Our university robotics club flies a tethered underwater vehicle in a pool competition every year.
We need a student ROV on an open frame that our members can build, fly and alter themselves.

1. One vehicle a year, made by students with ordinary workshop skills. Next year's team must be able to move thrusters and tools without making a new frame.
2. Pool water up to 25 °C and 5 m deep, for an hour at a time. Sealing to IP68.
3. The shore supply gives 48 V DC through a 15 A fuse, and 500 W continuously. The tether has three cables: power (7 mm), control and video (5 mm each).
4. At least 0.4 m/s ahead and 0.25 m/s upwards, and turning on the spot. Moving sideways is welcome but not required.
5. It must seize and release plastic pipe of 21.3 and 33.4 mm outside diameter, in props of up to 0.1 kg. At either of two other places ahead of the frame it must carry a looped prop of up to 0.5 kg. These are weights in air; the props are nearly neutral in water.
6. The pilot must see ahead, and see what is being seized.
7. At rest it lies within 5 degrees of level. If power fails it lets go of its prop and floats up. We then tow it in by the tether, but never lift it by that.
8. A 50 mm cube must not be able to reach a propeller.
9. Ready to dive, without its tether, it stays within 1.2 x 0.9 x 0.55 m and 25 kg, so that two students can carry it.
10. The electronics must be on the bench within 15 minutes. The tether must come off with the hull shut. We want a leak check before each dive and a leak warning during it.
11. Materials and bought parts should cost no more than $7,000.

---

## What the pool and the students ask of it

At 5 m the water presses with 0.05 MPa, which is mild. The harder loads come from handling. Two students lift about 22 kg by the top side rails, 108 N each. The tools work far ahead of the frame, and a vehicle that barely floats tips easily. One vehicle a year rules out moulds and dies, so I use stock sections, plate, sheet and a few printed pieces.

## A frame that can be rearranged

A welded frame would be stiff, but moving a thruster would mean cutting it. I bolt the frame from 25.4 x 25.4 x 3.2 mm aluminium 6061-T6 angle, with index holes every 25.4 mm. It measures 610 x 610 x 300 mm. A saw, a drill and simple jigs make every rail, upright, bracket and flat bar.

Carried at mid-span, a top rail sees 108 N x 578 mm / 4 = 15.6 N m. At a drilled section of about 413 mm³ that is roughly 38 MPa, far below the alloy's yield of about 240 MPa, even when jerked. Stainless angle would resist corrosion better but adds about 5.2 kg. At 24.4 kg before ballast, it would sink a vehicle that displaces some 22 litres.

## Four thrusters, not five

Two thrusters push ahead and two push vertically. A fifth would give sideways motion, but costs another thruster and driver channel and takes the draw from about 390 W to over 470 W. The budget decides: four.

They are bought sealed units with brushed motors, 19.1 V and 4.25 A. The propeller needs 0.13 N m at 4,500 rpm, which is the motor's rating; 0.18 N m is there briefly. Each gives 21.6 N, so each pair gives 43 N. There is no reducer, and ball bearings carry the thrust.

The surge pair stands 488 mm apart at the side bars. Opposed, it turns the vehicle with up to 21.6 x 0.488 = 10.5 N m. Set 250 mm apart, close to the hull, it would give half of that.

A thruster's pad stands 29 mm from its axis, but its duct has a radius of 47.5 mm. A 25.4 mm square block between pad and bar leaves the duct 6.9 mm clear. Peak thrust, 28.4 N acting 56 mm from the middle of the 3.2 mm bar, bends it with 1.6 N m: at most 45 MPa at a hole.

The duct's own cross stops a 50 mm cube, but not a finger. So a printed nylon grille covers each end, with no gap wider than 8 mm and the blades more than 20 mm inside. The rear one slips over the motor before the thruster meets its block, and stays 4.4 mm clear of the bar. Two cable ties draw the pair together over the duct, and a few dabs of silicone under the front one keep it from turning. To clean a propeller, cut the ties and peel the front grille off; it goes back on with new ties and fresh silicone.

## A dry hull and a separate connector box

The canister is a 150 x 3 mm aluminium tube, 610 mm long. A 125 mm tube with the same wall has a bore radius of 59.5 mm; the edges of the 118 mm converter boards need 60.3 mm.

Nine connections leave the hull. Eight of them are about 35 mm wide. With 15 mm of finger room between them, those alone need a circle of about 150 mm; the bore is 144 mm. They would also sit on the cap that has to come off. So they go on a crosswise box of 101.6 x 50.8 mm tube, and two air-filled hoses take the wires to the canister's rear cap.

The tubes are TIG welded into recessed flanges. Faces and grooves are milled after welding, because welding distorts them. I keep 6 mm between tube and rail for the fillet. The canister's flanges screw to the top end rails, so the hull also ties the frame together.

Clear 12.7 mm polycarbonate caps close the ends on soft gaskets, 3 mm thick in 2.4 mm grooves. Wing nuts can pull that 20% squeeze by hand. The box opens rarely and has O-rings and screws.

## Electronics that slide out

Boards stand on both faces of a laser-cut acrylic tray, with the heavy converters underneath. Two converters make 24 V from 48 V and feed two dual motor drivers. A third makes 12 V for controller, fan and cameras, and either 24 V board keeps it alive.

At full thrust the motors take 24 V x 0.8 x 4.25 A x 4 = 326 W. Solenoid, logic and converter losses bring that to about 390 W. With all four motors at their 5.8 A limit it passes 500 W slightly, for at most 2 s, well inside the fuse's 720 W.

About 45 W stays in the hull as heat. A 50 mm fan blows through the heat sink and along the wall; I estimate 70 °C at the modules in 25 °C water.

## Jaws without a moving seal

A geared motor would need a shaft seal in the water. A potted solenoid pulls its wet plunger without one. Direct pull would be weak, so the plunger spreads the jaws' tails through two 18 mm bronze toggle links. It gives 9 N at full stroke and 45 N seated, less up to 4.7 N for the spring; closing on a pipe asks an estimated 35 N at most.

The plunger seats 1.5 mm short of dead centre. While the coil holds, it takes an estimated 90 N or more to pull a pipe out of the jaws, yet the return spring can open them when current stops. Two vees fit the two pipe sizes. Housing and jaws are printed in nylon, since their slots, vents and camera seat would take many setups to mill, and their pin holes are reamed. A small sealed camera looks over the jaws; another looks ahead through the front cap.

An angle prong and a bent stainless hook take the looped props. At the prong's tip, 5 N acts 356 mm ahead of the rail's screws. The tip also lies to one side of both bars, so the brace may carry about 10 N, 243 mm ahead of its rail screw: some 18 MPa. At the hook, 5 N acts 50 mm ahead of the bracket: some 23 MPa at the M6 rod's thread, and 2.4 MPa in the polycarbonate arm.

## Floating level

Two clear PVC capsules sit high at the front, and five stainless plates lie low on the bottom cross bar. Sand in a capsule sets the fine trim. At 19.2 kg plus 1.3 kg of plates it floats 22.1 - 20.5 = 1.6 kg light, before the cables on board and more sand are added. The aim is 0.15 kg light, with the centre of buoyancy an estimated 17 mm above the centre of mass.

## Cables, assembly and service

Ten leads run through the two hoses, five in each, and every lead has its own keyed plug at the tray. The tether is clamped to the top rear rail and unplugs at the box.

Hull and box are welded, machined and tested first. The lower frame takes box, surge thrusters and canister, then the heave thrusters and top bar. The tray goes in on the rear cap; hoses, leads and tools follow.

For service the rear cap draws back 100 mm on its hoses. Ten plugs and four thumb screws come undone behind the canister, and the tray leaves through the front.

## Check against the brief

1. Rearrangement: met, by holes every 25.4 mm. Ordinary skills: missed for the watertight TIG welds, which need a trained welder. A welding shop would have to make them, at a price that counts towards the $7,000: does the club accept that?
2. 5 m, IP68 and an hour's heat: to be tested. The hoses should stay round to about 9 m.
3. Supply: met, about 390 W of the 500 W continuous.
4. Speed: to be tested with the grilles on; without them I estimate 0.5 m/s ahead and 0.3 m/s up. Drag grows with the square of speed, so 0.4 and 0.25 m/s need 64% and 69% of that thrust. It turns on the spot and cannot move sideways.
5. Props: prong and hook met for strength at 0.5 kg (5 N, where the rail bears about 30 N). Whether a loop stays on the level prong under way, and the grip on both pipes, are to be tested. If the loop slides off, the prong needs a raised tip. Pipe of 3/4 inch is only caged.
6. Views: met, with two cameras; the middles of both vees lie within 24 degrees of the jaw camera's line of sight.
7. Level without a prop, release by the jaws, floating up and the clamp's hold under tow: to be tested. Level is missed with 0.1 kg of wet weight at the prong (see below). Prong and hook miss the release: they keep their loop when power fails, and over 0.15 kg of wet weight then holds the vehicle down. They need a release of their own.
8. Propeller guard: met. The duct's cross leaves quadrants of about 40 mm radius, and the gap behind is narrower than 50 mm. The grilles at both ends keep fingers out too.
9. Size and mass: met, about 1,035 x 785 x 460 mm over uncut tie tails, and 19.2 kg plus 1.3 kg of ballast, or just under 22 kg once it is trimmed.
10. Service in 15 minutes: to be timed. Tether: met, by three connectors outside the hull. Leak check: met, by a port for pumping down 0.3 bar; that equals only 3 m of water. Leak warning: met, by two probes.
11. Cost: not costed; a priced parts list must come before release. Four thrusters, stock sections and plain machining serve it.

Some weak spots stay open. Full vertical thrust pitches the vehicle about 15 degrees. A wet weight of 0.1 kg at the prong dips the nose about 9 degrees, where the brief allows 5. Both need more than 17 mm between the centres: higher floats or lower ballast must be worked out. The prong is no handle: the rail under it bears about 30 N at the tip. A carrier who grabs it may load it with 108 N, so a red label on it says NO LIFT, and green ones mark the handholds on the top side rails. A label stops no hand, so the rail under the prong still needs a stiffener, and the brace, which would see some 380 MPa, a thicker bar, both sized for 108 N. Brass, copper and zinc-plated washers touch bare aluminium, so the vehicle must be rinsed and dried after use.

The model that follows still has the welds, and the club's answer about them holds up the release.

design.py (build123d, millimetres) builds the pieces and their assembly, and ends with product, the parts list, where each made piece names the folder of its shop programs. Its other words: bodies: what moves as one, the first standing still; joins: how the copies of a body hold; joints: a tree, each at 0 in the pose drawn; stops: copies that meet at the end of a range; loops: pins that close a linkage; springs: their two ends; cables: drawn only; order: each copy with the way it comes from, and how far; show: about six seconds of the product at work; yearly: how many are made in a year; spec: the ratings, loads, sizes and flows of such a product; drives: what moves each axis; tools: tool points with their payload; balances: it walks, flies, swims or balances. Part 1 of 3:

FILE: design.py
"""Tethered student underwater vehicle: open frame of aluminium angle, electronics canister, connector box, four thrusters and tools.

X points forward, Y to port, Z up.
"""
import math
from collections import namedtuple

from build123d import *


FORE, AFT, PORT, STARBOARD, UP, DOWN = (1, 0, 0), (-1, 0, 0), (0, 1, 0), (0, -1, 0), (0, 0, 1), (0, 0, -1)
SIDES = (-1, 1)
STANDING = (Align.CENTER, Align.CENTER, Align.MIN)
HANGING = (Align.CENTER, Align.CENTER, Align.MAX)

# ---------------------------------------------------------------- frame
frame_side, frame_height = 610, 300
leg, wall = 25.4, 3.2  # 1 x 1 x 1/8 inch angle and 1 x 1/8 inch flat bar
pitch = 25.4  # index holes
gauge = 16  # from an angle's heel to its row of holes
end_play = 0.2
screw_hole, stud_hole = 4.5, 5.5
lock_washer_t, nut_t = 0.5, 3.2
half, mid_z = frame_side / 2, frame_height / 2
rail_face = half - wall  # the rails lie inside the uprights
rail_line = rail_face - gauge
corner_line = half - gauge
end_row = 5 * pitch  # screw rows above and below the frame's middle
side_row = end_row + wall
end_heel, side_heel = end_row + gauge, side_row + gauge
end_top, side_top, side_bottom = mid_z + end_heel, mid_z + side_heel, mid_z - side_heel
side_rail_length = 2 * (rail_face - end_play)
end_rail_length = 2 * (rail_face - wall - end_play)
side_index = [n * pitch for n in range(-10, 11)]
end_index = [(n + 0.5) * pitch for n in range(-11, 11)]
upright_index = [n * pitch for n in range(-4, 5)]
top_bar_x, bottom_bar_x, trim_x = -2 * pitch, -3 * pitch, 10 * pitch
thick_bar = 6.35  # 1/4 inch flat bar
weld_room = 6  # between a welded tube and the edge of the rail that its flange is screwed to: a 4 mm fillet and 2 to spare
past_weld = weld_room + leg - gauge  # from the tube to the rail's row of holes
ballast_length, ballast_screw, ballast_count = 210, 3.5 * pitch, 5

# ---------------------------------------------------------------- thrusters: SeaBotix BTD150, 176 long and 95 across
thruster_length, nozzle_d, nozzle_length, throat_d, propeller_d = 176, 95, 60, 78, 76
motor_d, motor_bore, motor_from, motor_to = 48, 40, 72, 160
pad_z, pad_height, pad_thread = 112, 29, 8  # mounting pad with two M4 holes
shaft_d, bearing_d, bearing_w, bearing_zs = 6, 19, 6, (60, 148)  # 626 bearings
seal_d, seal_z, seal_w = 16, 48, 7
magnet_from, magnet_to, armature_d = 80, 126, 26
hub_d, hub_from, hub_to, blade_lead = 18, 18, 42, 62
block_length, block_side = 38.1, 25.4
grille_t, grille_rib, grille_spokes, rear_grille_z = 3, 2, 8, 70  # grilles over both ends of the duct, with no gap wider than 8; the rear one stands behind the struts
front_ribs, rear_ribs = (4, 13, 22, 31.5), (31.5,)  # inside radii; the motor's pad passes the last
mouth_r, mouth_edge_r, duct_crown = throat_d / 2 + 1.5, throat_d / 2 + 4, 60.16  # the duct's mouth, inside and outside, and the top of its rounded rear lip
grille_ear, grille_slot, grille_ear_x, grille_ear_w, grille_slot_w = (43, 57), (50.5, 53), 8, 12, 5.4  # ears for the ties, and their slots, (from, to) along Y
thruster_reach = pad_height + block_side
surge_x, surge_y = 4.5 * pitch, rail_face - wall - thruster_reach
heave_bar_x, heave_y, heave_z = (top_bar_x + bottom_bar_x) / 2, 6.5 * pitch, mid_z
heave_x = heave_bar_x + wall / 2 + thruster_reach
bracket_gauge = top_bar_x - heave_bar_x - wall / 2
heave_top, heave_bottom = side_top, side_bottom + 2 * wall  # the brackets' faces on the cross bars
heave_rows = (heave_bottom + gauge, heave_top - gauge)
heave_bar_length, heave_bar_z = heave_rows[1] - heave_rows[0] + 2 * (leg - gauge), sum(heave_rows) / 2

# ---------------------------------------------------------------- canister
canister_d, canister_length, canister_wall = 150, 610, 3
canister_bore = canister_d - 2 * canister_wall
flange_side, flange_corner, plate_t = 200, 8, 9.5
socket_depth, socket_play = wall, 0.6  # the tubes stand in recesses of their flanges
stud_d, stud_length, stud_far, stud_near = 5, 35, canister_d / 2 + past_weld, 1.5 * pitch
stud_pattern = [(a * u, b * v) for u, v in ((stud_near, stud_far), (stud_far, stud_near)) for a in SIDES for b in SIDES]
flange_mounts = [(s * 3.5 * pitch, stud_far) for s in SIDES]
bore_lead = 1.5  # chamfer that leads the tray in
canister_z = mid_z + end_row - stud_far
cap_t = 12.7
gasket_bore, gasket_w, gasket_t = 152, 8, 3  # 40 Shore A, and narrow enough for wing nuts to squeeze
gasket_groove_w, gasket_groove_depth = 12, 2.4  # the cap closes on the flange at 20 % squeeze
flange_face = rail_face + plate_t
cap_inside = flange_face
cap_outside = cap_inside + cap_t
port_z, port_d, port_hole, port_af, port_head, port_shank, port_bore, port_ring = 50, 10, 10.2, 17, 8, 20, 4, 11  # vacuum test port in the rear cap
bung_d, bung_shank, bung_head_d, bung_head = 6, 6, 14, 6  # its sealing plug
probe_l, probe_w, probe_t, probe_y = 20, 8, 3, -35  # leak probes, on the box's floor and at the foot of the tray's keel

# ---------------------------------------------------------------- connector box: 4 x 2 inch tube
box_w, box_h, box_wall, box_r = 101.6, 50.8, 3.2, 4.8
box_x, box_row = -8 * pitch, box_h / 2 + past_weld
box_z = mid_z - side_row + box_row
box_top = box_z + box_h / 2
box_tube_from, box_tube_to = plate_t - socket_depth, rail_face + socket_depth
box_flange_w, box_flange_h, box_flange_r, window_r = 143, 95, 5, 5
box_bolts = [(n * 2 * pitch, s * box_row) for s in SIDES for n in (-1, 0, 1)] + [(s * 2.5 * pitch, 0) for s in SIDES]
box_cord, groove_w, groove_depth, groove_land = 2.62, 3.6, 2, 5.4  # ISO 3601-2 face groove
groove_path = (box_w - 2 * box_wall + 2 * groove_land, box_h - 2 * box_wall + 2 * groove_land, window_r + groove_land)
box_end = flange_face + plate_t
small_cord, small_groove_w, small_groove_depth = 1.5, 2.2, 1.15
surge_socket_y, heave_socket_y, power_socket_y, signal_y = 255, 210, 110, 162
bolt_y, eye_socket_y = -110, -160  # the hollow bolt of the solenoid's lead and the gripper camera's connector
socket_thread, socket_hole, socket_tail, socket_ring = 11.1, 11.5, 13, 15  # 7/16-20 bulkhead connector
sleeve_d, sleeve_from, sleeve_to, plug_d, plug_from, plug_shoulder, plug_end = 35, 12, 50, 25, 26, 46, 66
# Pins (x, y, diameter). The third is a guide pin, so a plug goes in one way only; the 48 V pattern fits no other
contacts, power_contacts = [(-5, 0, 4), (5, 0, 4), (0, 7, 2.5)], [(-6.5, 2, 5), (6.5, 2, 5), (0, -7, 3)]
eye_contacts = [*[(a * 5, y, 2) for a in SIDES for y in (-4, 2)], contacts[-1]]  # 12 V and video
pin_length, pin_hole = 12, 13
bolt_d, bolt_hole, bolt_af, bolt_head, bolt_shank, bolt_bore, bolt_seat_d = 12, 12.2, 19, 8, 14, 7, 16.2
relief_from, relief_w, bolt_relief = 1.5, 3, 9.5  # thread reliefs leave a plain band for the O-ring
pad_w, pad_l, pad_t, pad_r = 78, 40, 12.7, 4  # signal connectors
signal_x, signal_hole, signal_ring, signal_bolt, signal_tap, signal_drill = 19.5, 14, 18, 13, 8.5, 10.5
signal_d, signal_spigot, signal_flange_d, signal_flange_t, signal_top, signal_bore, signal_way = 13.9, 7, 26, 6, 30, 10, 5.2
# Each carries a keyed 8-way pin insert in its spigot. It mates with a socket that is screwed into the pad from inside the box
insert_d, insert_seat, insert_length, insert_key = 11, 11.1, 10, (1.4, 0.9)
nose_d, nose_length, nose_play, signal_pin, signal_pin_circle, signal_pin_length = 8.2, 6.5, 0.1, 0.8, 5, 5
signal_thread, signal_pitch, signal_af, signal_head, port_depth = 12, 1, 17, 3, signal_spigot + 0.2
insert_top = insert_length - signal_spigot
slit_side, slit_t, slit_w, slit_r = 36, 4, 14.4, 3
signal_bolts = [(a * signal_bolt, b * signal_bolt) for a in SIDES for b in SIDES]

# ---------------------------------------------------------------- wire hoses on 3/4 inch copper elbows
elbow_d, elbow_bore, elbow_r, elbow_socket, elbow_seat, elbow_neck, elbow_leg = 22.2, 19.8, 24, 22.3, 7, 3, 26
bond_d, bond_length, boss_d, boss_h = 22.5, 18, 32, 10.5  # a box cap's socket for its epoxied elbow runs on into a boss inside the box
hose_d, hose_bore, hose_r, hose_grip = 32, 22, 90, 23  # the 5 mm wall stays round to about 9 m of water
barb_d, barb_tip_d, barb_nose, barb_break = 25, 21.6, 6, 0.3  # a brass barb is soldered over each elbow's end
clamp_w, clamp_t, clamp_gap = 12, 0.7, 2  # the clamp stands behind the barb's shoulder, so that the hose can't pass
mouth_break = 1  # on the edges that the wires pass
gland_y, gland_af, gland_head, gland_d, gland_shank, gland_bore, gland_hole = 28, 36, 11, 25, 21, 19, 25.2
gland_ring, gland_pitch, gland_thread_from, gland_relief, gland_nut_t = 29, 1.5, 7, 22.8, 5
hose_y = box_end + elbow_neck + elbow_r
hose_x = -(cap_outside + gland_head + elbow_neck + elbow_r)
hose_rise = Vector(hose_x - box_x, 0, canister_z - box_z)

# ---------------------------------------------------------------- tray and boards
# The power side hangs under the tray, where its weight steadies the vehicle; drivers and controller stand on top.
tray_length, tray_w, tray_t, disc_d = 535, 142, 6, canister_bore - 1.5
tab_y, tab_w, tab_play = 50, 24, 0.4
disc_window, disc_window_z = (92, 36, 5), 26
post_length, post_stud, post_tap, post_drill = 60, 6, 7.5, 9
post_holes = [(a * 55, b * 25) for a in SIDES for b in SIDES]
tray_rear = -cap_inside + post_length
tray_front = tray_rear + tray_length
keel_depth, keel_rail, keel_tab, keel_leg, keel_legs = 71.1, 56, 8, 16, (-110, 162)  # the tray slides on this runner and between its own edges
standoff_h, standoff_stud, board_t, board_hole, m3_hole = 8, 6, 1.6, 3.2, 3.4
board_z = tray_t / 2 + standoff_h
converter_l, converter_w, converter_r, converter_xs = 64, 118, 2, (-20, 84)
converter_holes = [(a * 27, b * 54) for a in SIDES for b in SIDES]
terminal_x, terminal_y, terminal_z, terminal_pitch = -27, 41, 5, 5.08
brick_l, brick_w, brick_h = 36.8, 58.4, 12.7  # DOSA quarter brick, with M3 inserts through its baseplate
brick_holes = [(a * 13.1, b * 23.6) for a in SIDES for b in SIDES]
# Pins 1 to 8, (x, y, diameter), run anticlockwise seen from the baseplate: +in and +out both lie at -x
brick_pins = [(k * 3.81, -25.4, 1) for k in (-2, 0, 2)] + [(k * 3.81, 25.4, 1.5 if abs(k) == 2 else 1) for k in (2, 1, 0, -1, -2)]
brick_pin_length, pin_play = 2.8, 0.3
gap_pad_t, gap_pad_squeeze = 0.5, 0.1
sink_length, sink_base, fin_t, fin_h, fin_pitch, fin_count = 150, 5, 1.8, 22, 9.4, 7
sink_x, sink_lift = sum(converter_xs) / 2, brick_h + gap_pad_t - gap_pad_squeeze
sink_holes = [(x + u - sink_x, v) for x in converter_xs for u, v in brick_holes]
fan_side, fan_t, fan_bore, fan_x, fan_z = 50, 15, 47, 120, 33  # it blows aft through the fins, and keeps the air moving along the wall
fan_holes = [(a * 20, b * 20) for a in SIDES for b in SIDES]
fan_plate_w, fan_plate_depth, fan_tab_y, fan_tab_w = 60, 62, 18, 14
driver_l, driver_w, driver_x, driver_y = 75, 59, -140, 32
driver_holes = [(a * 32, b * 25) for a in SIDES for b in SIDES]
controller_l, controller_w, controller_x, shield_lift = 101.6, 53.3, 205, 11  # Arduino Mega outline and holes
controller_holes = [(-36.8, -24.1), (-35.5, 24.1), (45.7, -24.1), (39.4, 24.1)]
header_pins = [(-23 + 5.08 * k, s * 24.1, 1) for s in SIDES for k in range(8)]
switch_l, switch_w, switch_at = 44, 30, (-20, 0)
switch_holes = [(a * 18.5, b * 11.5) for a in SIDES for b in SIDES]
ear_t = 4.5
strip_at, strip_ears = (-150, 0), 30
regulator_at, regulator_ears = (205, -24), 29
# The sockets look aft through the rear disc's windows. Each lead has a latching plug of its own, (width, height), that passes gland, elbows and hose.
jack_face, jack_depth, plug_grip, plug_play = tray_rear + tray_t + 1, 10, 20, 0.1
latch_w, latch_t, latch_rise, latch_barb = 4, 0.8, 2, 0.6
tray_plug, supply_plug, probe_plug, signal_plug, camera_plug = (6, 9), (8, 10), (5, 6), (11.7, 8), (9, 6)  # the signal plug is an RJ45
header_l, header_w, header_h, header_ears, header_pitch, header_rows = 24, 64, 23, 36, 9, (6, 13)
motor_jacks = [(s * k * header_pitch, header_rows[0]) for s in SIDES for k in (2, 3)]  # (y, z above the ears)
solenoid_jack, probe_jack, supply_jack = ((k * header_pitch, header_rows[1]) for k in (-1, 0, 1))
module_l, module_h, coupler_w, coupler_ears, balun_w, balun_ears = 40, 17, 20, 15, 44, 27
header_at, coupler_at, balun_at = (jack_face + header_l / 2, 0), (jack_face + module_l / 2, 36), (jack_face + module_l / 2, -22)
balun_jack = 14
camera_d, camera_length, camera_ears = 42, 24, 27
wire_slot = (20, 14, 4)
wire_slots = [(x + terminal_x - 21, -terminal_y) for x in converter_xs] + [(262, -36), (-191, header_pitch), (-80, 54)]
window_l, tray_windows = 40, [(converter_xs[1], 0, 84), *[(converter_xs[0], s * 32, 24) for s in SIDES], (controller_x, 36, 44)]  # (x, y, width); they pass air and save weight
lower_standoffs = [(x + u, v) for x in converter_xs for u, v in converter_holes]
upper_standoffs = ([(driver_x + u, s * driver_y + v) for s in SIDES for u, v in driver_holes] + [(controller_x + u, v) for u, v in controller_holes]
                   + [(switch_at[0] + u, switch_at[1] + v) for u, v in switch_holes])
lower_ears = [(x, y + s * ears) for (x, y), ears in ((strip_at, strip_ears), (regulator_at, regulator_ears), (balun_at, balun_ears), (coupler_at, coupler_ears)) for s in SIDES]
upper_ears = [(header_at[0], s * header_ears) for s in SIDES]
tray_taps = upper_standoffs + lower_standoffs + lower_ears + upper_ears

# ---------------------------------------------------------------- floats: capsules of clear 63 x 3 PVC pipe
float_d, float_wall, float_tube, float_spigot, float_play = 63, 3, 150, 10, 0.1
float_socket, float_socket_depth = 57.4, 10.5  # the ends are bored, since such pipe comes 56 to 57.3 inside
base_h, base_r, base_floor = 8, 6, 4
shoulder_h, neck_d, neck_h, neck_seat_d = 28, 30, 7, 24.2
fill_d, fill_pitch, fill_shank, fill_relief, fill_head_d, fill_head, fill_blend = 20, 1.5, 14, 17.8, 32, 24, 4
float_neck_top = base_h + float_tube + shoulder_h + neck_h
float_y, float_z = corner_line, side_top + float_d / 2
float_bases = (281, 83)  # starboard: plug aft; port: plug forward
sand_length, sand_level = 85, -4
tie_w, tie_t, lead_d = 4.8, 1.2, 6
bar_tie_x, low_tie_x, top_tie_xs, low_tie_y, tether_tie_y, cross_tie_y = -89, 90, (-140, -70), -102, 165, -10 * pitch
inline_x, inline_dip = -140, 15

# ---------------------------------------------------------------- gripper
gripper_y, gripper_height, gripper_overhang, gripper_tilt = 5 * pitch, 32, 48, 20
gripper_d, gripper_back, gripper_nose, gripper_blend = 48, -98, 10, 9
foot_t, foot_w, foot_l, foot_screw = 5, 22, 94, 1.5 * pitch
on_foot = Pos(0, 0, gripper_height) * Rot(0, -gripper_tilt, 0) * Pos(gripper_overhang, 0, 0)
jaw_t, jaw_play, jaw_pivot, jaw_hub, jaw_reach, jaw_bow, claw_w, claw_h = 12, 0.3, 14, 11, 72, 21, 3.5, 8
jaw_pad, jaw_pad_t = 10, 5  # 30 Shore A
vees, vee_slope = ((28, 31.3), (56, 18.2)), 30  # (x, diameter between the pads when shut): for 1 and 1/2 inch pipe, 33.4 and 21.3
stroke, tail_length, tail_d, link_length, link_w, link_t, link_play, toggle_short = 14, 12, 8, 18, 7, 2, 0.2, 1.5
pivot_d, pivot_length, link_pin_d, pin_way = 4, 36, 3, 3.5
pivot_hole, jaw_hole, tail_hole, link_hole = pivot_d - 0.04, pivot_d + 0.1, link_pin_d - 0.04, link_pin_d + 0.05  # reamed: tight in housing and tail, running in jaw and link
tail_y = math.sqrt(link_length ** 2 - toggle_short ** 2) - jaw_pivot  # the tail's pin, from the shut jaw's pivot
tail_x = -math.sqrt(tail_length ** 2 - tail_y ** 2)
pin_x = tail_x + toggle_short + stroke  # the plunger's pin, with the jaws open
pin_span = math.hypot(pin_x, jaw_pivot)
jaw_swing = math.degrees(math.atan2(-jaw_pivot, pin_x) - math.acos((pin_span ** 2 + tail_length ** 2 - link_length ** 2) / (2 * pin_span * tail_length)) - math.atan2(tail_y, tail_x)) % 360
tail_open = Vector(0, jaw_pivot) + Vector(tail_x, tail_y).rotate(Axis.Z, jaw_swing)
link_lean = math.degrees(math.atan2(tail_open.Y, tail_open.X - pin_x))
link_swing = link_lean - math.degrees(math.acos(-toggle_short / link_length))
slot_floor, collar_stop, stem_hole = -16.5, 2, 11  # the plunger's collar stops on the wall behind the jaws' slot
coil_d, coil_length, plunger_d, plunger_length, collar_d, collar_t, clevis_depth, clevis_end = 25.4, 51, 10, 50, 14.5, 1.5, 16, 4
plunger_groove = 1.5  # wide and deep, along the plunger's top: water and air pass it to and from the coil's blind bore
spring_wire, spring_d, spring_coils, spring_free, spring_fitted = 0.7, 11.8, 6.5, 29, 23
chamber_d, coil_bore = 15.5, 26
collar_x = slot_floor - collar_stop
coil_x = collar_x - collar_t - spring_fitted
jacket_d, jacket_length = 36, 40  # water stands round the coil between its two seats
jacket_x = coil_x - coil_length / 2
vent_w, vent_l = 6, 22
vents = [(-1, 130), (-1, -130), (1, 15), (1, 60)]  # (end of the jacket, degrees from the top toward port): in low and aft, out high and forward
eye_d, eye_length, eye_bore, eye_window, eye_boss, eye_lip, eye_flare = 12, 40, 12.2, 10, 18, 1.5, 30  # the gripper's camera, in the hump that its lead leaves
eye = Pos(5, 0, 22) * Rot(0, 90 + gripper_tilt, 0)  # Z is the line of sight: level, over the vees

# ---------------------------------------------------------------- prong and hook
arm_y, brace_y, hook_y, arm_w, bar_end = 1.5 * pitch, -1.5 * pitch, -6 * pitch, 19, 9.5
arm_z = end_top + thick_bar  # arm and brace stand on spacers, which leave fingers room at the wing nuts below
prong_x, prong_toe, prong_length, prong_screws, brace_end = 420, 35, 280, 18, 570
prong_way = Vector(math.cos(math.radians(prong_toe)), -math.sin(math.radians(prong_toe)), 0)
prong_cross = (arm_y - brace_y) / math.sin(math.radians(prong_toe))
prong_stations = (0, prong_cross - prong_screws / 2, prong_cross + prong_screws / 2)
prong_bolts = [Vector(prong_x, arm_y, 0) + prong_way * s for s in prong_stations]
hook_bracket_x, hook_arm_t, hook_arm_w = 480, 9.5, pitch + 2 * bar_end
hook_d, hook_hole, hook_thread, hook_shank, hook_r, hook_drop, hook_turn, hook_tip = 6, 6.5, 24, 42, 12, 10, 105, 45
hook_washer_t, hook_nut_t = 0.5, 5.2
screw_pair = [s * pitch / 2 for s in SIDES]
label_l, label_w, label_t, lift_x, prong_label_at = 60, 12, 0.3, 10, 50  # handholds at the middle of the top side rails; the prong is none
tether_d, bush_d = 15, 18  # the tether's clamp is on the centre line
tether_cores = [(0, 3.5, 7), (3.5, -3, 5), (-3.5, -3, 5)]  # (y, z, diameter) of its power, command and video cables; the bush grips each in a hole of its own
saddle_l, saddle_w, saddle_h, saddle_bore = 40, 40, 15, 17  # the halves close on each other, and squeeze the rubber bush 1 mm

# Holes of the bars: (along, across, diameter); an angle has those of its flat leg, then those of its web.
side_rail_holes = ([(x, gauge, screw_hole) for x in (-rail_line, *side_index, rail_line)], [(x, gauge, screw_hole) for x in (-corner_line, *side_index, corner_line)])
end_rail_holes = ([(x, gauge, screw_hole) for x in (-rail_line, *end_index, rail_line)],
                  [(x, gauge, stud_hole if math.isclose(abs(x), stud_near) else screw_hole) for x in (-corner_line, *end_index, corner_line)])
upright_holes = ([(x, gauge, screw_hole) for x in (-side_row, *upright_index, side_row)], [(x, gauge, screw_hole) for x in (-end_row, *upright_index, end_row)])
bracket_holes = ([(0, bracket_gauge, screw_hole)], [(0, gauge, screw_hole)])
hook_bracket_holes = ([(x, bracket_gauge, screw_hole) for x in screw_pair], [(0, gauge, hook_hole)])
ballast_holes = [(s * ballast_screw, 0, screw_hole) for s in SIDES]
prong_holes = ([(prong_length / 2 - bar_end - s, gauge, screw_hole) for s in prong_stations], [])
cross_bar_holes = [(x, 0, screw_hole) for x in (-rail_line, *end_index, rail_line)]
surge_bar_holes = [(x, 0, screw_hole) for x in (-corner_line, *side_index, corner_line)]
heave_bar_holes = [(z - heave_bar_z, 0, screw_hole) for z in (heave_rows[0], *(heave_z + (n + 0.5) * pitch for n in range(-4, 4)), heave_rows[1])]
block_holes = [(x, 0, screw_hole) for x in screw_pair]
spacer_holes = [(0, 0, screw_hole)]
arm_span = (-bar_end, prong_x - rail_line + bar_end)
arm_holes = [(0, 0, screw_hole), (prong_x - rail_line, 0, screw_hole)]
brace_span = (-bar_end, brace_end - rail_line)
brace_holes = [(0, 0, screw_hole)] + [(p.X - rail_line, p.Y - brace_y, screw_hole) for p in prong_bolts[1:]]
hook_arm_span = (-bar_end, hook_bracket_x - rail_line + bracket_gauge)
hook_arm_holes = [(x, y, screw_hole) for x in (0, hook_bracket_x - rail_line) for y in screw_pair]
starboard_tube_holes = [(0, y, socket_hole) for y in (-surge_socket_y, -heave_socket_y, eye_socket_y)] + [(0, bolt_y, bolt_hole)]
port_tube_holes = [(0, y, socket_hole) for y in (surge_socket_y, heave_socket_y, power_socket_y)] + [(s * signal_x, signal_y, signal_hole) for s in SIDES]


# ================================================================ shared features
def hole_sketch(holes, plane=Plane.XY):
    with BuildSketch(plane) as sketch:
        for u, v, d in holes:
            with Locations((u, v)):
                Circle(d / 2)
    return sketch.sketch


def lathe_sketch(*points):
    """Half a section about Z, through (radius, z)."""
    with BuildSketch(Plane.XZ) as sketch:
        Polygon(*points, align=None)
    return sketch.sketch


def hexagon(across_flats, z=0):
    with BuildSketch(Plane.XY.offset(z)) as sketch:
        RegularPolygon(across_flats / 2, 6, major_radius=False)
    return sketch.sketch


def ring_sketch(outside, inside, z=0):
    with BuildSketch(Plane.XY.offset(z)) as sketch:
        Circle(outside / 2)
        Circle(inside / 2, mode=Mode.SUBTRACT)
    return sketch.sketch


def ring(outside, inside, height, z=0):
    with BuildPart() as part:
        extrude(ring_sketch(outside, inside, z), height)
    return part.part


def angle_bar(length, holes):
    """Heel on the X axis, flat leg along Y, web along Z."""
    with BuildPart() as bar:
        with BuildSketch(Plane.YZ):
            Rectangle(leg, wall, align=Align.MIN)
            Rectangle(wall, leg, align=Align.MIN)
        extrude(amount=length / 2, both=True)
        for some, plane, way in zip(holes, (Plane.XY, Plane.XZ), (UP, PORT)):
            if some:
                extrude(hole_sketch(some, plane), wall, dir=way, mode=Mode.SUBTRACT)
    return bar.part


def centred(length):
    return -length / 2, length / 2


def flat_bar(span, holes, width=leg, thickness=wall):
    with BuildPart() as bar:
        with BuildSketch(), Locations((sum(span) / 2, 0)):
            Rectangle(span[1] - span[0], width)
        extrude(amount=thickness)
        extrude(hole_sketch(holes), thickness, mode=Mode.SUBTRACT)
    return bar.part


def bent_tube(first, second, radius, outside, inside):
    """A right-angled bend about the origin, from (first, 0, 0) to (0, second, 0)."""
    with BuildPart() as tube:
        with BuildLine() as path:
            FilletPolyline((first, 0), (0, 0), (0, second), radius=radius)
        with BuildSketch(Plane.YZ.offset(first)):
            Circle(outside / 2)
            Circle(inside / 2, mode=Mode.SUBTRACT)
        sweep(path=path.line)
    return tube.part


def belt_sketch(rounds, grow):
    """What a taut band encloses round circles (y, z, radius), listed anticlockwise."""
    centres, radii = [Vector(y, z) for y, z, _ in rounds], [r + grow for *_, r in rounds]
    count = len(rounds)
    runs = [centres[(k + 1) % count] - centres[k] for k in range(count)]
    normals = [math.atan2(run.Y, run.X) - math.acos((radii[k] - radii[(k + 1) % count]) / run.length) for k, run in enumerate(runs)]
    with BuildSketch(Plane.YZ) as sketch:
        with BuildLine():
            for k in range(count):
                start, wrap = normals[k - 1], (normals[k] - normals[k - 1]) % math.tau
                out = Vector(math.cos(normals[k]), math.sin(normals[k]))
                CenterArc(centres[k], radii[k], math.degrees(start), math.degrees(wrap))
                Line(centres[k] + out * radii[k], centres[(k + 1) % count] + out * radii[(k + 1) % count])
        make_face()
    return sketch.sketch


def cable_tie(rounds, head_on, head_angle, tail):
    """Drawn tight round the circles; the head sits on one of them, and the tail leaves it along a vector."""
    y, z, r = rounds[head_on]
    out = Vector(0, math.cos(math.radians(head_angle)), math.sin(math.radians(head_angle)))
    head = Plane(Vector(0, y, z) + out * (r + 0.2), x_dir=FORE, z_dir=out)
    with BuildPart() as tie:
        extrude(belt_sketch(rounds, tie_t), tie_w / 2, both=True)
        extrude(belt_sketch(rounds, 0), tie_w / 2, both=True, mode=Mode.SUBTRACT)
        with Locations(head):
            Box(8, 7, 6, align=STANDING)
        with Locations(Plane(head.origin + out * 3.5, z_dir=tail)):
            Box(tie_w - 1, tie_t, Vector(tail).length, align=STANDING)
    return tie.part


# ================================================================ frame
def make_side_rail():
    return angle_bar(side_rail_length, side_rail_holes)


def make_end_rail():
    return angle_bar(end_rail_length, end_rail_holes)


def make_upright():
    return angle_bar(frame_height, upright_holes)


def make_bracket():
    return angle_bar(leg, bracket_holes)


def make_cross_bar():
    return flat_bar(centred(end_rail_length), cross_bar_holes)


def make_surge_bar():
    return flat_bar(centred(end_rail_length), surge_bar_holes)


def make_heave_bar():
    return flat_bar(centred(heave_bar_length), heave_bar_holes)


def make_ballast_plate():
    return flat_bar(centred(ballast_length), ballast_holes, leg, thick_bar)


def make_thruster_block():
    return flat_bar(centred(block_length), block_holes, block_side, block_side)


# ================================================================ canister
def make_canister_tube():
    return ring(canister_d, canister_bore, canister_length, -canister_length / 2)


def make_canister_flange():
    with BuildPart() as flange:
        with BuildSketch():
            RectangleRounded(flange_side, flange_side, flange_corner)
            Circle(canister_bore / 2, mode=Mode.SUBTRACT)
        extrude(amount=plate_t)
        chamfer(flange.faces().sort_by(Axis.Z)[-1].inner_wires()[0].edges(), bore_lead)
        Cylinder((canister_d + socket_play) / 2, socket_depth, align=STANDING, mode=Mode.SUBTRACT)
        extrude(ring_sketch(gasket_bore + 2 * gasket_groove_w, gasket_bore, plate_t), -gasket_groove_depth, mode=Mode.SUBTRACT)
        extrude(hole_sketch([(*p, stud_d) for p in stud_pattern] + [(*p, 4) for p in flange_mounts]), plate_t, mode=Mode.SUBTRACT)  # tapped M5 and M4
    return flange.part


def cap_sketch():
    with BuildSketch() as sketch:
        RectangleRounded(flange_side, flange_side, flange_corner)
        with Locations(stud_pattern):
            Circle(stud_hole / 2, mode=Mode.SUBTRACT)
    return sketch.sketch


def make_gasket():
    return ring(gasket_bore + 2 * gasket_w, gasket_bore, gasket_t)


def make_front_cap():
    with BuildPart() as cap:
        extrude(cap_sketch(), cap_t)
    return cap.part


def make_rear_cap():
    with BuildPart() as cap:
        extrude(cap_sketch(), cap_t)
        extrude(hole_sketch([*[(s * gland_y, 0, gland_hole) for s in SIDES], (0, port_z, port_hole)]), cap_t, mode=Mode.SUBTRACT)
        with BuildSketch(Plane.XY.offset(cap_t)), Locations([(s * gland_y, 0) for s in SIDES]):
            Circle((gland_ring + small_cord + small_groove_w) / 2)
            Circle((gland_ring + small_cord - small_groove_w) / 2, mode=Mode.SUBTRACT)
        extrude(amount=-small_groove_depth, mode=Mode.SUBTRACT)
        extrude(hole_sketch([(*p, 3) for p in post_holes]), post_tap, mode=Mode.SUBTRACT)  # blind M3 for the tray posts
        extrude(hole_sketch([(*p, 2.5) for p in post_holes]), post_drill, mode=Mode.SUBTRACT)
    return cap.part


def make_hose_gland():
    """Hollow brass bolt, M25 x 1.5; the elbow is soldered into its head."""
    with BuildPart() as gland:
        extrude(hexagon(gland_af), gland_head)
        revolve(lathe_sketch((0, 0), (0, -gland_shank), (gland_d / 2 - 1, -gland_shank), (gland_d / 2, 1 - gland_shank), (gland_d / 2, 0)), Axis.Z)
        extrude(ring_sketch(gland_d + 1, gland_relief, -gland_thread_from), relief_w, mode=Mode.SUBTRACT)
        with Locations((0, 0, gland_head)):
            CounterBoreHole(gland_bore / 2, elbow_socket / 2, elbow_seat)
        fillet(gland.edges().group_by(Axis.Z)[0].sort_by(SortBy.RADIUS)[0], mouth_break)
    return gland.part


def make_hose_barb():
    """The elbow's end stops at z = 0, and the hose comes down over the nose."""
    r = elbow_bore / 2
    with BuildPart() as barb:
        revolve(lathe_sketch((elbow_socket / 2, 0), (elbow_socket / 2, -elbow_seat), (barb_d / 2, -elbow_seat), (barb_d / 2, 0), (barb_tip_d / 2, barb_nose),
                             (r + barb_break, barb_nose), (r, barb_nose - barb_break), (r, 0)), Axis.Z)
    return barb.part


def make_test_port():
    """Bought; the hose of a hand vacuum pump screws in where the plug sits."""
    with BuildPart() as port:
        extrude(hexagon(port_af), port_head)
        revolve(shank_sketch(port_d, port_shank), Axis.Z)
        extrude(ring_sketch(port_ring + small_cord + small_groove_w, port_ring + small_cord - small_groove_w), small_groove_depth, mode=Mode.SUBTRACT)
        with Locations((0, 0, port_head)):
            CounterBoreHole(port_bore / 2, bung_d / 2, port_head)
            Cylinder((bung_d + 2 * small_groove_w) / 2, small_groove_depth, align=HANGING, mode=Mode.SUBTRACT)
    return port.part


def make_test_plug():
    with BuildPart() as plug:
        Cylinder(bung_head_d / 2, bung_head, align=STANDING)
        chamfer(plug.edges().sort_by(Axis.Z)[-1], 1)
        revolve(shank_sketch(bung_d, bung_shank), Axis.Z)
    return plug.part


# ================================================================ connector box
def box_tube(side, holes):
    """One half, lying along Y from the middle of the box."""
    with BuildPart() as tube:
        with BuildSketch(Plane.XZ.offset(-side * box_tube_from)):
            RectangleRounded(box_w, box_h, box_r)
            RectangleRounded(box_w - 2 * box_wall, box_h - 2 * box_wall, box_r - box_wall, mode=Mode.SUBTRACT)
        extrude(amount=box_tube_to - box_tube_from, dir=(0, side, 0))
        extrude(hole_sketch(holes), box_h / 2, mode=Mode.SUBTRACT)
    return tube.part


def make_starboard_box_tube():
    with BuildPart() as tube:
        add(box_tube(-1, starboard_tube_holes))
        with Locations((0, bolt_y, box_h / 2)):  # seat of the hollow bolt's O-ring
            Cylinder(bolt_seat_d / 2, small_groove_depth, align=HANGING, mode=Mode.SUBTRACT)
    return tube.part


def make_port_box_tube():
    return box_tube(1, port_tube_holes)


def box_plate_sketch():
    with BuildSketch() as sketch:
        RectangleRounded(box_flange_w, box_flange_h, box_flange_r)
        with Locations(box_bolts):
            Circle(screw_hole / 2, mode=Mode.SUBTRACT)
    return sketch.sketch


def make_plain_flange():
    with BuildPart() as flange:
        extrude(box_plate_sketch(), plate_t)
        with BuildSketch():
            RectangleRounded(box_w - 2 * box_wall, box_h - 2 * box_wall, window_r)
        extrude(amount=plate_t, mode=Mode.SUBTRACT)
        with BuildSketch():
            RectangleRounded(box_w + socket_play, box_h + socket_play, box_r)
        extrude(amount=socket_depth, mode=Mode.SUBTRACT)
    return flange.part


def make_grooved_flange():
    w, h, r = groove_path
    with BuildPart() as flange:
        add(make_plain_flange())
        with BuildSketch(Plane.XY.offset(plate_t)):
            RectangleRounded(w + groove_w, h + groove_w, r + groove_w / 2)
            RectangleRounded(w - groove_w, h - groove_w, r - groove_w / 2, mode=Mode.SUBTRACT)
        extrude(amount=-groove_depth, mode=Mode.SUBTRACT)
    return flange.part


def make_box_cap():
    with BuildPart() as cap:
        extrude(box_plate_sketch(), plate_t)
        Cylinder(boss_d / 2, boss_h, align=HANGING)
        with Locations((0, 0, plate_t)):
            CounterBoreHole(elbow_bore / 2, bond_d / 2, bond_length)
        chamfer(cap.edges().filter_by(GeomType.CIRCLE).group_by(Axis.Z)[0].sort_by(SortBy.RADIUS)[0], mouth_break)
    return cap.part


def make_box_ring():
    w, h, r = groove_path
    with BuildPart() as seal:
        with BuildLine() as path:
            FilletPolyline((w / 2, 0), (w / 2, h / 2), (0, h / 2), radius=r)
        with BuildSketch(Plane.XZ), Locations((w / 2, 0)):
            Circle(box_cord / 2)
        sweep(path=path.line)
        mirror(about=Plane.XZ)
        mirror(about=Plane.YZ)
    return seal.part


def make_signal_pad():
    ports = [(s * signal_x, 0) for s in SIDES]
    bolts = [(x + u, v) for x, _ in ports for u, v in signal_bolts]
    top = Plane.XY.offset(pad_t)
    with BuildPart() as pad:
        with BuildSketch():
            RectangleRounded(pad_w, pad_l, pad_r)
            with Locations(ports):
                Circle(signal_thread / 2, mode=Mode.SUBTRACT)  # tapped M12 x 1
        extrude(amount=pad_t)
        extrude(hole_sketch([(*p, signal_hole) for p in ports], top), -port_depth, mode=Mode.SUBTRACT)
        with BuildSketch(top), Locations(ports):
            Circle((signal_ring + small_cord + small_groove_w) / 2)
            Circle((signal_ring + small_cord - small_groove_w) / 2, mode=Mode.SUBTRACT)
        extrude(amount=-small_groove_depth, mode=Mode.SUBTRACT)
        extrude(hole_sketch([(*p, 4) for p in bolts], top), -signal_tap, mode=Mode.SUBTRACT)  # blind M4
        extrude(hole_sketch([(*p, 3.3) for p in bolts], top), -signal_drill, mode=Mode.SUBTRACT)
    return pad.part


def make_signal_connector():
    r, lead = signal_d / 2, 0.5
    with BuildPart() as connector:
        revolve(lathe_sketch((insert_seat / 2, -signal_spigot), (r - lead, -signal_spigot), (r, lead - signal_spigot), (r, 0), (signal_flange_d / 2, 0), (signal_flange_d / 2, signal_flange_t),
                             (r, signal_flange_t), (r, signal_top - lead), (r - lead, signal_top), (signal_bore / 2, signal_top), (signal_bore / 2, insert_top), (insert_seat / 2, insert_top)), Axis.Z)
    return connector.part


def make_slit_plate():
    with BuildPart() as plate:
        with BuildSketch():
            RectangleRounded(slit_side, slit_side, slit_r)
            with Locations((0, slit_side / 2)):
                SlotCenterToCenter(slit_side, slit_w, rotation=90, mode=Mode.SUBTRACT)
            with Locations(signal_bolts):
                Circle(screw_hole / 2, mode=Mode.SUBTRACT)
        extrude(amount=slit_t)
    return plate.part


def make_hollow_bolt():
    """M12; the solenoid's lead is potted in its bore."""
    with BuildPart() as bolt:
        extrude(hexagon(bolt_af), bolt_head)
        revolve(lathe_sketch((0, 0), (0, -bolt_shank), (bolt_d / 2 - 1.2, -bolt_shank), (bolt_d / 2, 1.2 - bolt_shank), (bolt_d / 2, 0)), Axis.Z)
        extrude(ring_sketch(bolt_d + 1, bolt_relief, -relief_from), -relief_w, mode=Mode.SUBTRACT)
        with Locations((0, 0, bolt_head)):
            Hole(bolt_bore / 2)
    return bolt.part


# ---------------------------------------------------------------- bought: underwater connectors, elbows, hoses
def mating_face(pins):
    return hole_sketch(pins, Plane.XY.offset(plug_from))


def bulkhead_body():
    with BuildPart() as body:
        extrude(hexagon(22), 8)
        Cylinder(socket_thread / 2, socket_tail, align=HANGING)
        with Locations((0, 0, 8)):
            Cylinder(plug_d / 2, plug_from - 8, align=STANDING)
        extrude(ring_sketch(socket_ring + small_cord + small_groove_w, socket_ring + small_cord - small_groove_w), small_groove_depth, mode=Mode.SUBTRACT)
    return body.part


def plug_section():
    r = plug_d / 2 - 0.2
    return lathe_sketch((0, plug_from), (r, plug_from), (r, plug_shoulder), (10, plug_shoulder), (10, sleeve_to + 2), (6, plug_end), (0, plug_end))


def make_bulkhead_socket(pins):
    with BuildPart() as socket:
        add(bulkhead_body())
        extrude(mating_face(pins), -pin_hole, mode=Mode.SUBTRACT)
    return socket.part


def make_inline_socket():
    with BuildPart() as socket:
        revolve(lathe_sketch((0, -socket_tail), (5, -socket_tail), (10, 5), (plug_d / 2, 8), (plug_d / 2, plug_from), (0, plug_from)), Axis.Z)
        extrude(mating_face(contacts), -pin_hole, mode=Mode.SUBTRACT)
    return socket.part


def make_plug(pins):
    with BuildPart() as plug:
        revolve(plug_section(), Axis.Z)
        extrude(mating_face(pins), -pin_length)
    return plug.part


def make_power_inlet():
    """The pins are on the vehicle, and dead when they are bare."""
    with BuildPart() as inlet:
        add(bulkhead_body())
        extrude(mating_face(power_contacts), pin_length)
    return inlet.part


def make_power_plug():
    """The tether's live contacts lie deep in rubber."""
    with BuildPart() as plug:
        revolve(plug_section(), Axis.Z)
        extrude(mating_face(power_contacts), pin_hole, mode=Mode.SUBTRACT)
    return plug.part


def make_locking_sleeve():
    r = sleeve_d / 2
    with BuildPart() as sleeve:
        revolve(lathe_sketch((plug_d / 2, sleeve_from), (r - 1, sleeve_from), (r, sleeve_from + 1), (r, sleeve_to - 4), (r - 4, sleeve_to), (10.3, sleeve_to), (10.3, plug_shoulder), (plug_d / 2, plug_shoulder)), Axis.Z)
    return sleeve.part


def signal_face(z, grow):
    """The socket's nose, with its keyway."""
    width, depth = insert_key
    with BuildSketch(Plane.XY.offset(z)) as sketch:
        Circle(nose_d / 2 + grow)
        with Locations((0, nose_d / 2)):
            Rectangle(width - 2 * grow, 2 * (depth - grow), mode=Mode.SUBTRACT)
    return sketch.sketch


def signal_pins(z):
    with BuildSketch(Plane.XY.offset(z)) as sketch, PolarLocations(signal_pin_circle / 2, 8, 22.5):
        Circle(signal_pin / 2)
    return sketch.sketch


def make_signal_insert():
    """Its pins stand in a shroud; z = 0 is the pad's face."""
    floor = nose_length - signal_spigot
    with BuildPart() as insert:
        with Locations((0, 0, insert_top)):
            Cylinder(insert_d / 2, insert_length, align=HANGING)
        extrude(signal_face(floor, nose_play), -nose_length, mode=Mode.SUBTRACT)
        extrude(signal_pins(floor), -signal_pin_length)
    return insert.part


def make_signal_socket():
    """Its head bears on the inside of the box's wall; z = 0 is the pad's face."""
    seat = -pad_t - box_wall
    with BuildPart() as socket:
        extrude(hexagon(signal_af, seat), -signal_head)
        with Locations((0, 0, seat)):
            Cylinder(signal_thread / 2, -seat - port_depth, align=STANDING)
            Cylinder(signal_bore / 2, socket_tail - box_wall, align=HANGING)
        extrude(signal_face(-port_depth, 0), nose_length)
        extrude(signal_pins(nose_length - port_depth), -signal_pin_length, mode=Mode.SUBTRACT)
    return socket.part


def make_elbow(seat):
    """Socket leg along X, hose leg along Y."""
    return bent_tube(elbow_r + elbow_neck + seat, elbow_r + elbow_leg, elbow_r, elbow_d, elbow_bore)


def make_hose():
    clear = elbow_r + elbow_leg - hose_grip
    return bent_tube(hose_rise.length - clear, hose_y - gland_y - clear, hose_r, hose_d, hose_bore)


def make_hose_clamp():
    r = hose_d / 2 + clamp_t
    with BuildPart() as clamp:
        extrude(ring_sketch(2 * r, hose_d), clamp_w / 2, both=True)
        with Locations((r - 0.4, 0, 0)):
            Box(8, 14, clamp_w - 2, align=(Align.MIN, Align.CENTER, Align.CENTER))
        with BuildSketch(Plane.XZ.offset(7)), Locations((r + 4, 0)):
            RegularPolygon(3.5, 6, major_radius=False)
        extrude(amount=6)
    return clamp.part


# ================================================================ thruster (bought): axis Z from the nozzle's mouth, pad toward X
def make_thruster_housing():
    r = motor_d / 2
    with BuildPart() as housing:
        with BuildSketch(Plane.XZ):
            with BuildLine():
                Polyline((r, motor_from + 6), (r, motor_to), (0, motor_to), (0, 44), (11, 44))
                RadiusArc((11, 44), (r, motor_from + 6), -52)
            make_face()
        revolve(axis=Axis.Z)
        with BuildSketch(Plane.YZ.offset(pad_height)), Locations((0, pad_z)):
            RectangleRounded(20, 44, 5)
        extrude(amount=motor_bore / 2 - pad_height)
        revolve(lathe_sketch((0, 44), (3.5, 44), (3.5, seal_z), (seal_d / 2, seal_z), (seal_d / 2, bearing_zs[0]), (bearing_d / 2, bearing_zs[0]), (bearing_d / 2, motor_from),
                             (motor_bore / 2, motor_from), (motor_bore / 2, motor_to), (0, motor_to)), Axis.Z, mode=Mode.SUBTRACT)
        extrude(hole_sketch([(0, pad_z + s * pitch / 2, 4) for s in SIDES], Plane.YZ.offset(pad_height)), -pad_thread, mode=Mode.SUBTRACT)
    return housing.part


def make_thruster_nozzle():
    """Kort nozzle on four struts, with a guard cross in its mouth."""
    inside, outside = throat_d / 2, nozzle_d / 2
    with BuildPart() as nozzle:
        with BuildSketch(Plane.XZ):
            with BuildLine():
                Polyline((inside, 38), (inside, 16), (inside + 1.5, 0), (inside + 4, 0), (outside, nozzle_length - 3))
                ThreePointArc((outside, nozzle_length - 3), (outside - 1.4, nozzle_length), (outside - 4.5, nozzle_length - 1.5))
                RadiusArc((outside - 4.5, nozzle_length - 1.5), (inside, 38), -55)
            make_face()
        revolve(axis=Axis.Z)
        for turn in range(45, 360, 90):
            with BuildSketch(Plane.XZ.rotated((0, 0, turn))):
                Polygon((12, 52), (inside + 3, 45), (inside + 5, 56), (20, 71), align=None)
                Polygon((0, 2), (inside + 2.5, 2), (inside + 2.5, 9), (0, 9), align=None)
            extrude(amount=1.25, both=True)
        with Locations((0, 0, 1)):
            Cylinder(7, 9, align=STANDING)
        add(make_thruster_housing(), mode=Mode.SUBTRACT)
    return nozzle.part


def make_thruster_cap():
    r, spigot, z = motor_d / 2, motor_bore / 2, bearing_zs[1]
    with BuildPart() as cap:
        with BuildSketch(Plane.XZ):
            with BuildLine():
                Polyline((r, motor_to + 2), (r, motor_to), (spigot, motor_to), (spigot, z), (bearing_d / 2, z), (bearing_d / 2, z + bearing_w), (7.5, z + bearing_w), (7.5, z + 9), (0, z + 9),
                         (0, thruster_length), (5, thruster_length), (7, motor_to + 9), (r - 7, motor_to + 9))
                RadiusArc((r - 7, motor_to + 9), (r, motor_to + 2), 7)
            make_face()
        revolve(axis=Axis.Z)
        extrude(ring_sketch(motor_bore + 1, motor_bore - 3.2, z + 5), 2.7, mode=Mode.SUBTRACT)
    return cap.part


def make_thruster_stator():
    """Steel flux ring with two ferrite magnets."""
    with BuildPart() as stator:
        extrude(ring_sketch(motor_bore, motor_bore - 4, motor_from), magnet_to + 4 - motor_from)
        with BuildSketch(Plane.XY.offset(magnet_from)):
            Circle(motor_bore / 2 - 2)
            Circle(armature_d / 2 + 0.5, mode=Mode.SUBTRACT)
            Rectangle(motor_bore, 10, mode=Mode.SUBTRACT)
        extrude(amount=magnet_to - magnet_from)
    return stator.part


def make_brush_gear():
    """Carrier plate with two carbon brushes in their boxes."""
    with BuildPart() as gear:
        extrude(ring_sketch(motor_bore, 16, bearing_zs[1] - 3), 3)
        with BuildSketch(Plane.XY.offset(bearing_zs[1] - 3)):
            Rectangle(motor_bore - 4, 6)
            Circle(6.6, mode=Mode.SUBTRACT)
        extrude(amount=-9)
    return gear.part


def make_armature():
    """Stainless shaft, seven-slot stack, winding heads and commutator."""
    r = shaft_d / 2
    with BuildPart() as armature:
        revolve(lathe_sketch((0, hub_from - 5.5), (2.5, hub_from - 5.5), (2.5, hub_to), (r, hub_to), (r, bearing_zs[0] + bearing_w), (4.5, bearing_zs[0] + bearing_w), (4.5, 73), (9, 73), (11, 76),
                             (11, 130), (9, 133), (6.5, 133), (6.5, 145), (4.5, 145), (4.5, bearing_zs[1]), (r, bearing_zs[1]), (r, bearing_zs[1] + bearing_w), (0, bearing_zs[1] + bearing_w)), Axis.Z)
        with BuildSketch(Plane.XY.offset(magnet_from + 2)):
            Circle(armature_d / 2)
            with PolarLocations(armature_d / 2, 7):
                Rectangle(3, 2.4, mode=Mode.SUBTRACT)
        extrude(amount=magnet_to - magnet_from - 4)
    return armature.part


def make_propeller():
    stations = ((7, 15, 3), (14, 22, 2.6), (22, 29, 2.2), (30, 27, 1.7), (propeller_d / 2 - 1, 15, 1.2))  # radius, chord, thickness
    with BuildPart() as propeller:
        with Locations((0, 0, hub_from)):
            Cylinder(hub_d / 2, hub_to - hub_from, align=STANDING)
        for side in SIDES:
            for radius, chord, thickness in stations:
                with BuildSketch(Plane((side * radius, 0, (hub_from + hub_to) / 2), x_dir=(0, side, 0), z_dir=(side, 0, 0))):
                    Ellipse(chord / 2, thickness / 2, rotation=math.degrees(math.atan(blade_lead / (math.tau * radius))))
            loft()
        Cylinder(2.5, hub_to, align=STANDING, mode=Mode.SUBTRACT)
    return propeller.part


def make_shaft_seal():
    with BuildPart() as seal:
        revolve(lathe_sketch((seal_d / 2, seal_z), (seal_d / 2, seal_z + seal_w), (4, seal_z + seal_w), (shaft_d / 2, seal_z + 2), (4.2, seal_z + 1), (5, seal_z + 5), (6.5, seal_z + 5), (6.5, seal_z)), Axis.Z)
    return seal.part


# ---------------------------------------------------------------- grilles on the thruster's duct
def duct_grille(z, ribs, *rim):
    """Rings on spokes, up from z, in a turned rim with an ear for each tie."""
    first, last = ribs[0] + grille_rib / 2, mouth_r + 1
    with BuildPart() as grille:
        revolve(lathe_sketch(*rim), Axis.Z)
        for r in ribs:
            extrude(ring_sketch(2 * (r + grille_rib), 2 * r, z), grille_t)
        with Locations((0, 0, z)), PolarLocations((first + last) / 2, grille_spokes):
            Box(last - first, grille_rib, grille_t, align=STANDING)
        for (near, far), width, mode in ((grille_ear, grille_ear_w, Mode.ADD), (grille_slot, grille_slot_w, Mode.SUBTRACT)):
            with Locations([(grille_ear_x, s * (near + far) / 2, z) for s in SIDES]):
                Box(width, far - near, grille_t, align=STANDING, mode=mode)
    return grille.part


def make_front_grille():
    """Its lip goes round the duct's mouth."""
    inside, outside = mouth_edge_r + 0.6, mouth_edge_r + 3
    return duct_grille(-grille_t, front_ribs, (mouth_r, -grille_t), (outside, -grille_t), (outside, grille_t), (inside, grille_t), (inside, 0), (mouth_r, 0))


def make_rear_grille():
    """Its lip goes round the duct's rear end, and its wall reaches back past the struts."""
    top, inside, outside = rear_grille_z + grille_t, nozzle_d / 2 + 0.4, nozzle_d / 2 + 2.5
    return duct_grille(rear_grille_z, rear_ribs, (mouth_r, top), (mouth_r + 6, top), (mouth_r + 6, nozzle_length + 2), (outside, nozzle_length + 2), (outside, nozzle_length - 3),
                       (inside, nozzle_length - 3), (inside, duct_crown), (mouth_r + 3, duct_crown), (mouth_r + 3, rear_grille_z), (mouth_r, rear_grille_z))


def make_grille_tie():
    """Along the duct, through an ear of each grille; Y points outward."""
    near, far, front, rear = grille_slot[1], grille_ear[1], -grille_t, rear_grille_z + grille_t
    return cable_tie([corner(near, front, -1, -1), corner(far, front, 1, -1), corner(far, rear, 1, 1), corner(near, rear, -1, 1)], 1, -90, (0, 3, -8))


# ================================================================ tray
def make_tray():
    with BuildPart() as tray:
        with BuildSketch():
            with Locations((tray_rear + tray_length / 2, 0)):
                Rectangle(tray_length - 2 * tray_t, tray_w)
                with GridLocations(0, 2 * tab_y, 1, 2):
                    Rectangle(tray_length, tab_w)
            with Locations(wire_slots):
                RectangleRounded(*wire_slot, mode=Mode.SUBTRACT)
            for x, y, width in tray_windows:
                with Locations((x, y)):
                    RectangleRounded(window_l, width, tray_t, mode=Mode.SUBTRACT)
            with Locations([(x, 0) for x in keel_legs]):
                Rectangle(keel_leg / 2 + tab_play, tray_t + tab_play, mode=Mode.SUBTRACT)
            with Locations([(fan_x + tray_t / 2, s * fan_tab_y) for s in SIDES]):
                Rectangle(tray_t + tab_play, fan_tab_w + tab_play, mode=Mode.SUBTRACT)
            with Locations(tray_taps):
                Circle(1.5, mode=Mode.SUBTRACT)  # tapped M3
        extrude(amount=tray_t / 2, both=True)
    return tray.part

def make_tray_disc():
    with BuildPart() as disc:
        with BuildSketch():
            Circle(disc_d / 2)
            with GridLocations(0, 2 * disc_window_z, 1, 2):
                RectangleRounded(*disc_window, mode=Mode.SUBTRACT)
            with GridLocations(2 * tab_y, 0, 2, 1):
                Rectangle(tab_w + tab_play, tray_t + tab_play, mode=Mode.SUBTRACT)
            with Locations((0, -keel_rail - keel_tab / 2)):
                Rectangle(tray_t + tab_play, keel_tab + tab_play, mode=Mode.SUBTRACT)
            with Locations(post_holes):
                Circle(m3_hole / 2, mode=Mode.SUBTRACT)
            with GridLocations(2 * camera_ears, 0, 2, 1):
                Circle(1.5, mode=Mode.SUBTRACT)  # tapped M3
        extrude(amount=tray_t)
    return disc.part


def make_tray_keel():
    """X along the canister, Y down from its axis: a runner from disc to disc, on two legs that are tabbed into the tray."""
    middle, rising = tray_rear + tray_length / 2, (Align.CENTER, Align.MIN)
    with BuildPart() as keel:
        with BuildSketch():
            with Locations((middle, keel_rail)):
                Rectangle(tray_length - 2 * tray_t, keel_depth - keel_rail, align=rising)
                Rectangle(tray_length, keel_tab, align=rising)
            with Locations([(x, tray_t / 2) for x in keel_legs]):
                Rectangle(keel_leg, keel_rail, align=rising)
            with Locations([(x, 0) for x in keel_legs]):
                Rectangle(keel_leg / 2, tray_t)
            with Locations((fan_x + (tray_t + fan_t) / 2, fan_plate_depth)):
                Rectangle(tray_t + fan_t + 2 * tray_t, fan_side, align=(Align.CENTER, Align.MAX), mode=Mode.SUBTRACT)
        extrude(amount=tray_t / 2, both=True)
    return keel.part


def make_fan_plate():
    """Y down from the canister's axis; it stands between the tray and the keel."""
    with BuildPart() as plate:
        with BuildSketch() as outline:
            with Locations((0, tray_t / 2)):
                Rectangle(fan_plate_w, fan_plate_depth - tray_t / 2, align=(Align.CENTER, Align.MIN))
            fillet(outline.vertices().group_by(Axis.Y)[-1], tray_t)
            with GridLocations(2 * fan_tab_y, 0, 2, 1):
                Rectangle(fan_tab_w, tray_t)
            with Locations((0, fan_z)):
                Circle(fan_bore / 2, mode=Mode.SUBTRACT)
                with Locations(fan_holes):
                    Circle(1.5, mode=Mode.SUBTRACT)  # tapped M3
        extrude(amount=tray_t)
    return plate.part


def bare_board(length, width, holes, corner=2):
    with BuildPart() as board:
        with BuildSketch():
            RectangleRounded(length, width, corner)
            with Locations(holes):
                Circle(board_hole / 2, mode=Mode.SUBTRACT)
        extrude(amount=board_t)
    return board.part


def make_converter_board():
    with BuildPart() as board:
        add(bare_board(converter_l, converter_w, converter_holes + brick_holes, converter_r))
        extrude(hole_sketch([(x, y, d + pin_play) for x, y, d in brick_pins]), board_t, mode=Mode.SUBTRACT)
    return board.part


def sink_outline():
    """The extrusion's section, (y, z)."""
    ys = [(k - (fin_count - 1) / 2) * fin_pitch for k in range(fin_count)]
    comb = [p for y in reversed(ys) for p in ((y + fin_t / 2, sink_base), (y + fin_t / 2, sink_base + fin_h), (y - fin_t / 2, sink_base + fin_h), (y - fin_t / 2, sink_base))]
    return [(ys[0] - fin_t / 2, 0), (ys[-1] + fin_t / 2, 0), *comb[1:-1]]


def make_heat_sink():
    with BuildPart() as sink:
        with BuildSketch(Plane.YZ):
            Polygon(*sink_outline(), align=None)
        extrude(amount=sink_length / 2, both=True)
        extrude(hole_sketch([(*p, m3_hole) for p in sink_holes]), sink_base, mode=Mode.SUBTRACT)
    return sink.part


# ---------------------------------------------------------------- bought electronics; blocks are (x, y, length, width, height), cans (x, y, diameter, height)
def fitted(base, blocks, cans=(), z=board_t):
    with BuildPart() as unit:
        add(base)
        for x, y, length, width, height in blocks:
            with Locations((x, y, z)):
                Box(length, width, height, align=STANDING)
        for x, y, d, height in cans:
            with Locations((x, y, z)):
                Cylinder(d / 2, height, align=STANDING)
    return unit.part


def eared_base(length, ears):
    with BuildPart() as base:
        with BuildSketch():
            RectangleRounded(length, 2 * ears + 9, 3)
            with GridLocations(0, 2 * ears, 1, 2):
                Circle(m3_hole / 2, mode=Mode.SUBTRACT)
        extrude(amount=ear_t)
    return base.part


def make_slab(length, width, height, holes=()):
    with BuildPart() as slab:
        with BuildSketch():
            RectangleRounded(length, width, 1)
        extrude(amount=height)
        if holes:
            extrude(hole_sketch(holes), height, mode=Mode.SUBTRACT)
    return slab.part


def make_converter_module():
    with BuildPart() as module:
        add(make_slab(brick_l, brick_w, brick_h, [(*p, 3) for p in brick_holes]))
        extrude(hole_sketch(brick_pins), -brick_pin_length)
    return module.part


def make_fan():
    """Frame and hub on four struts; the blades are left undrawn"""
    with BuildPart() as fan:
        add(make_slab(fan_side, fan_side, fan_t, [(0, 0, fan_bore), *[(*p, m3_hole) for p in fan_holes]]))
        Cylinder(fan_bore / 4, fan_t - 1, align=STANDING)
        for turn in (0, 90):
            Box(fan_side, 3, 2, rotation=(0, 0, turn), align=STANDING)
    return fan.part


def make_motor_driver():
    fins = [(0, s * (15 + 4 * k), 44, 1.6, 15) for s in SIDES for k in range(4)]
    return fitted(bare_board(driver_l, driver_w, driver_holes), [(-32.5, 0, 10, 32, 12), (32.5, -8, 10, 16, 12), (33.5, 9, 8, 14, 9), (6, 0, 10, 10, 2), *[(0, s * 21, 44, 13.6, 4) for s in SIDES], *fins],
                  [(-16, s * 6, 10, 14) for s in SIDES])


def make_controller():
    headers = [(x, s * 24.1, length, 2.6, shield_lift - board_t) for s in SIDES for x, length in ((-5, 44), (26, 16))]
    with BuildPart() as controller:
        add(fitted(bare_board(controller_l, controller_w, controller_holes), [*headers, (45, 0, 5, 38, 8.5), (12, 0, 14, 14, 1.4), (-44.5, 11.5, 16, 12, 9), (-45.5, -15, 14, 9, 9)], [(-28, -14, 6.3, 6), (-21, -14, 6.3, 6)]))
        extrude(hole_sketch(header_pins, Plane.XY.offset(shield_lift)), -7, mode=Mode.SUBTRACT)
    return controller.part


def make_ethernet_shield():
    with BuildPart() as board:
        with Locations((-16.5, 0, 0)):
            Box(68.6, controller_w, board_t, align=STANDING)
        extrude(hole_sketch(header_pins), -6)
    return fitted(board.part, [(-43, 11, 21, 16, 13.5), (-6, 4, 12, 12, 1.4), (8, -12, 15, 14, 2)])


def make_solenoid_switch():
    return fitted(bare_board(switch_l, switch_w, switch_holes), [(-18, 0, 8, 15, 10), (18, 0, 8, 10, 10), (0, 5, 10, 6.5, 2.4), (0, -6, 7, 4, 2.4)])


def make_terminal_strip():
    return fitted(eared_base(22, strip_ears), [(0, 0, 20, 46, 8), *[(0, 11.5 * k, 22, 1.6, 14) for k in range(-2, 3)]], [(s * 5, 11.5 * (k - 1.5), 7, 11) for s in SIDES for k in range(4)], ear_t)


def make_regulator():
    return fitted(eared_base(50, regulator_ears), [(0, 0, 50, 46, 15), *[(0, 6 * k, 50, 2, 20) for k in range(-3, 4)]], z=ear_t)


def make_latching_plug(width, height):
    """Goes in along X, to its socket's face at x = 0. The latch stands on one side, and is its key."""
    top = height / 2 + latch_rise
    with BuildPart() as plug:
        with Locations((jack_depth, 0, 0)):
            Box(jack_depth + plug_grip, width, height, align=(Align.MAX, Align.CENTER, Align.CENTER))
        with BuildSketch(Plane.XZ):
            Polygon((jack_depth, 0), (jack_depth, top), (4, top), (2, top + latch_barb), (2, top), (-plug_grip / 2, top), (-plug_grip / 2, top - latch_t),
                    (jack_depth - 1.5, top - latch_t), (jack_depth - 1.5, 0), align=None)
        extrude(amount=latch_w / 2, both=True)
    return plug.part
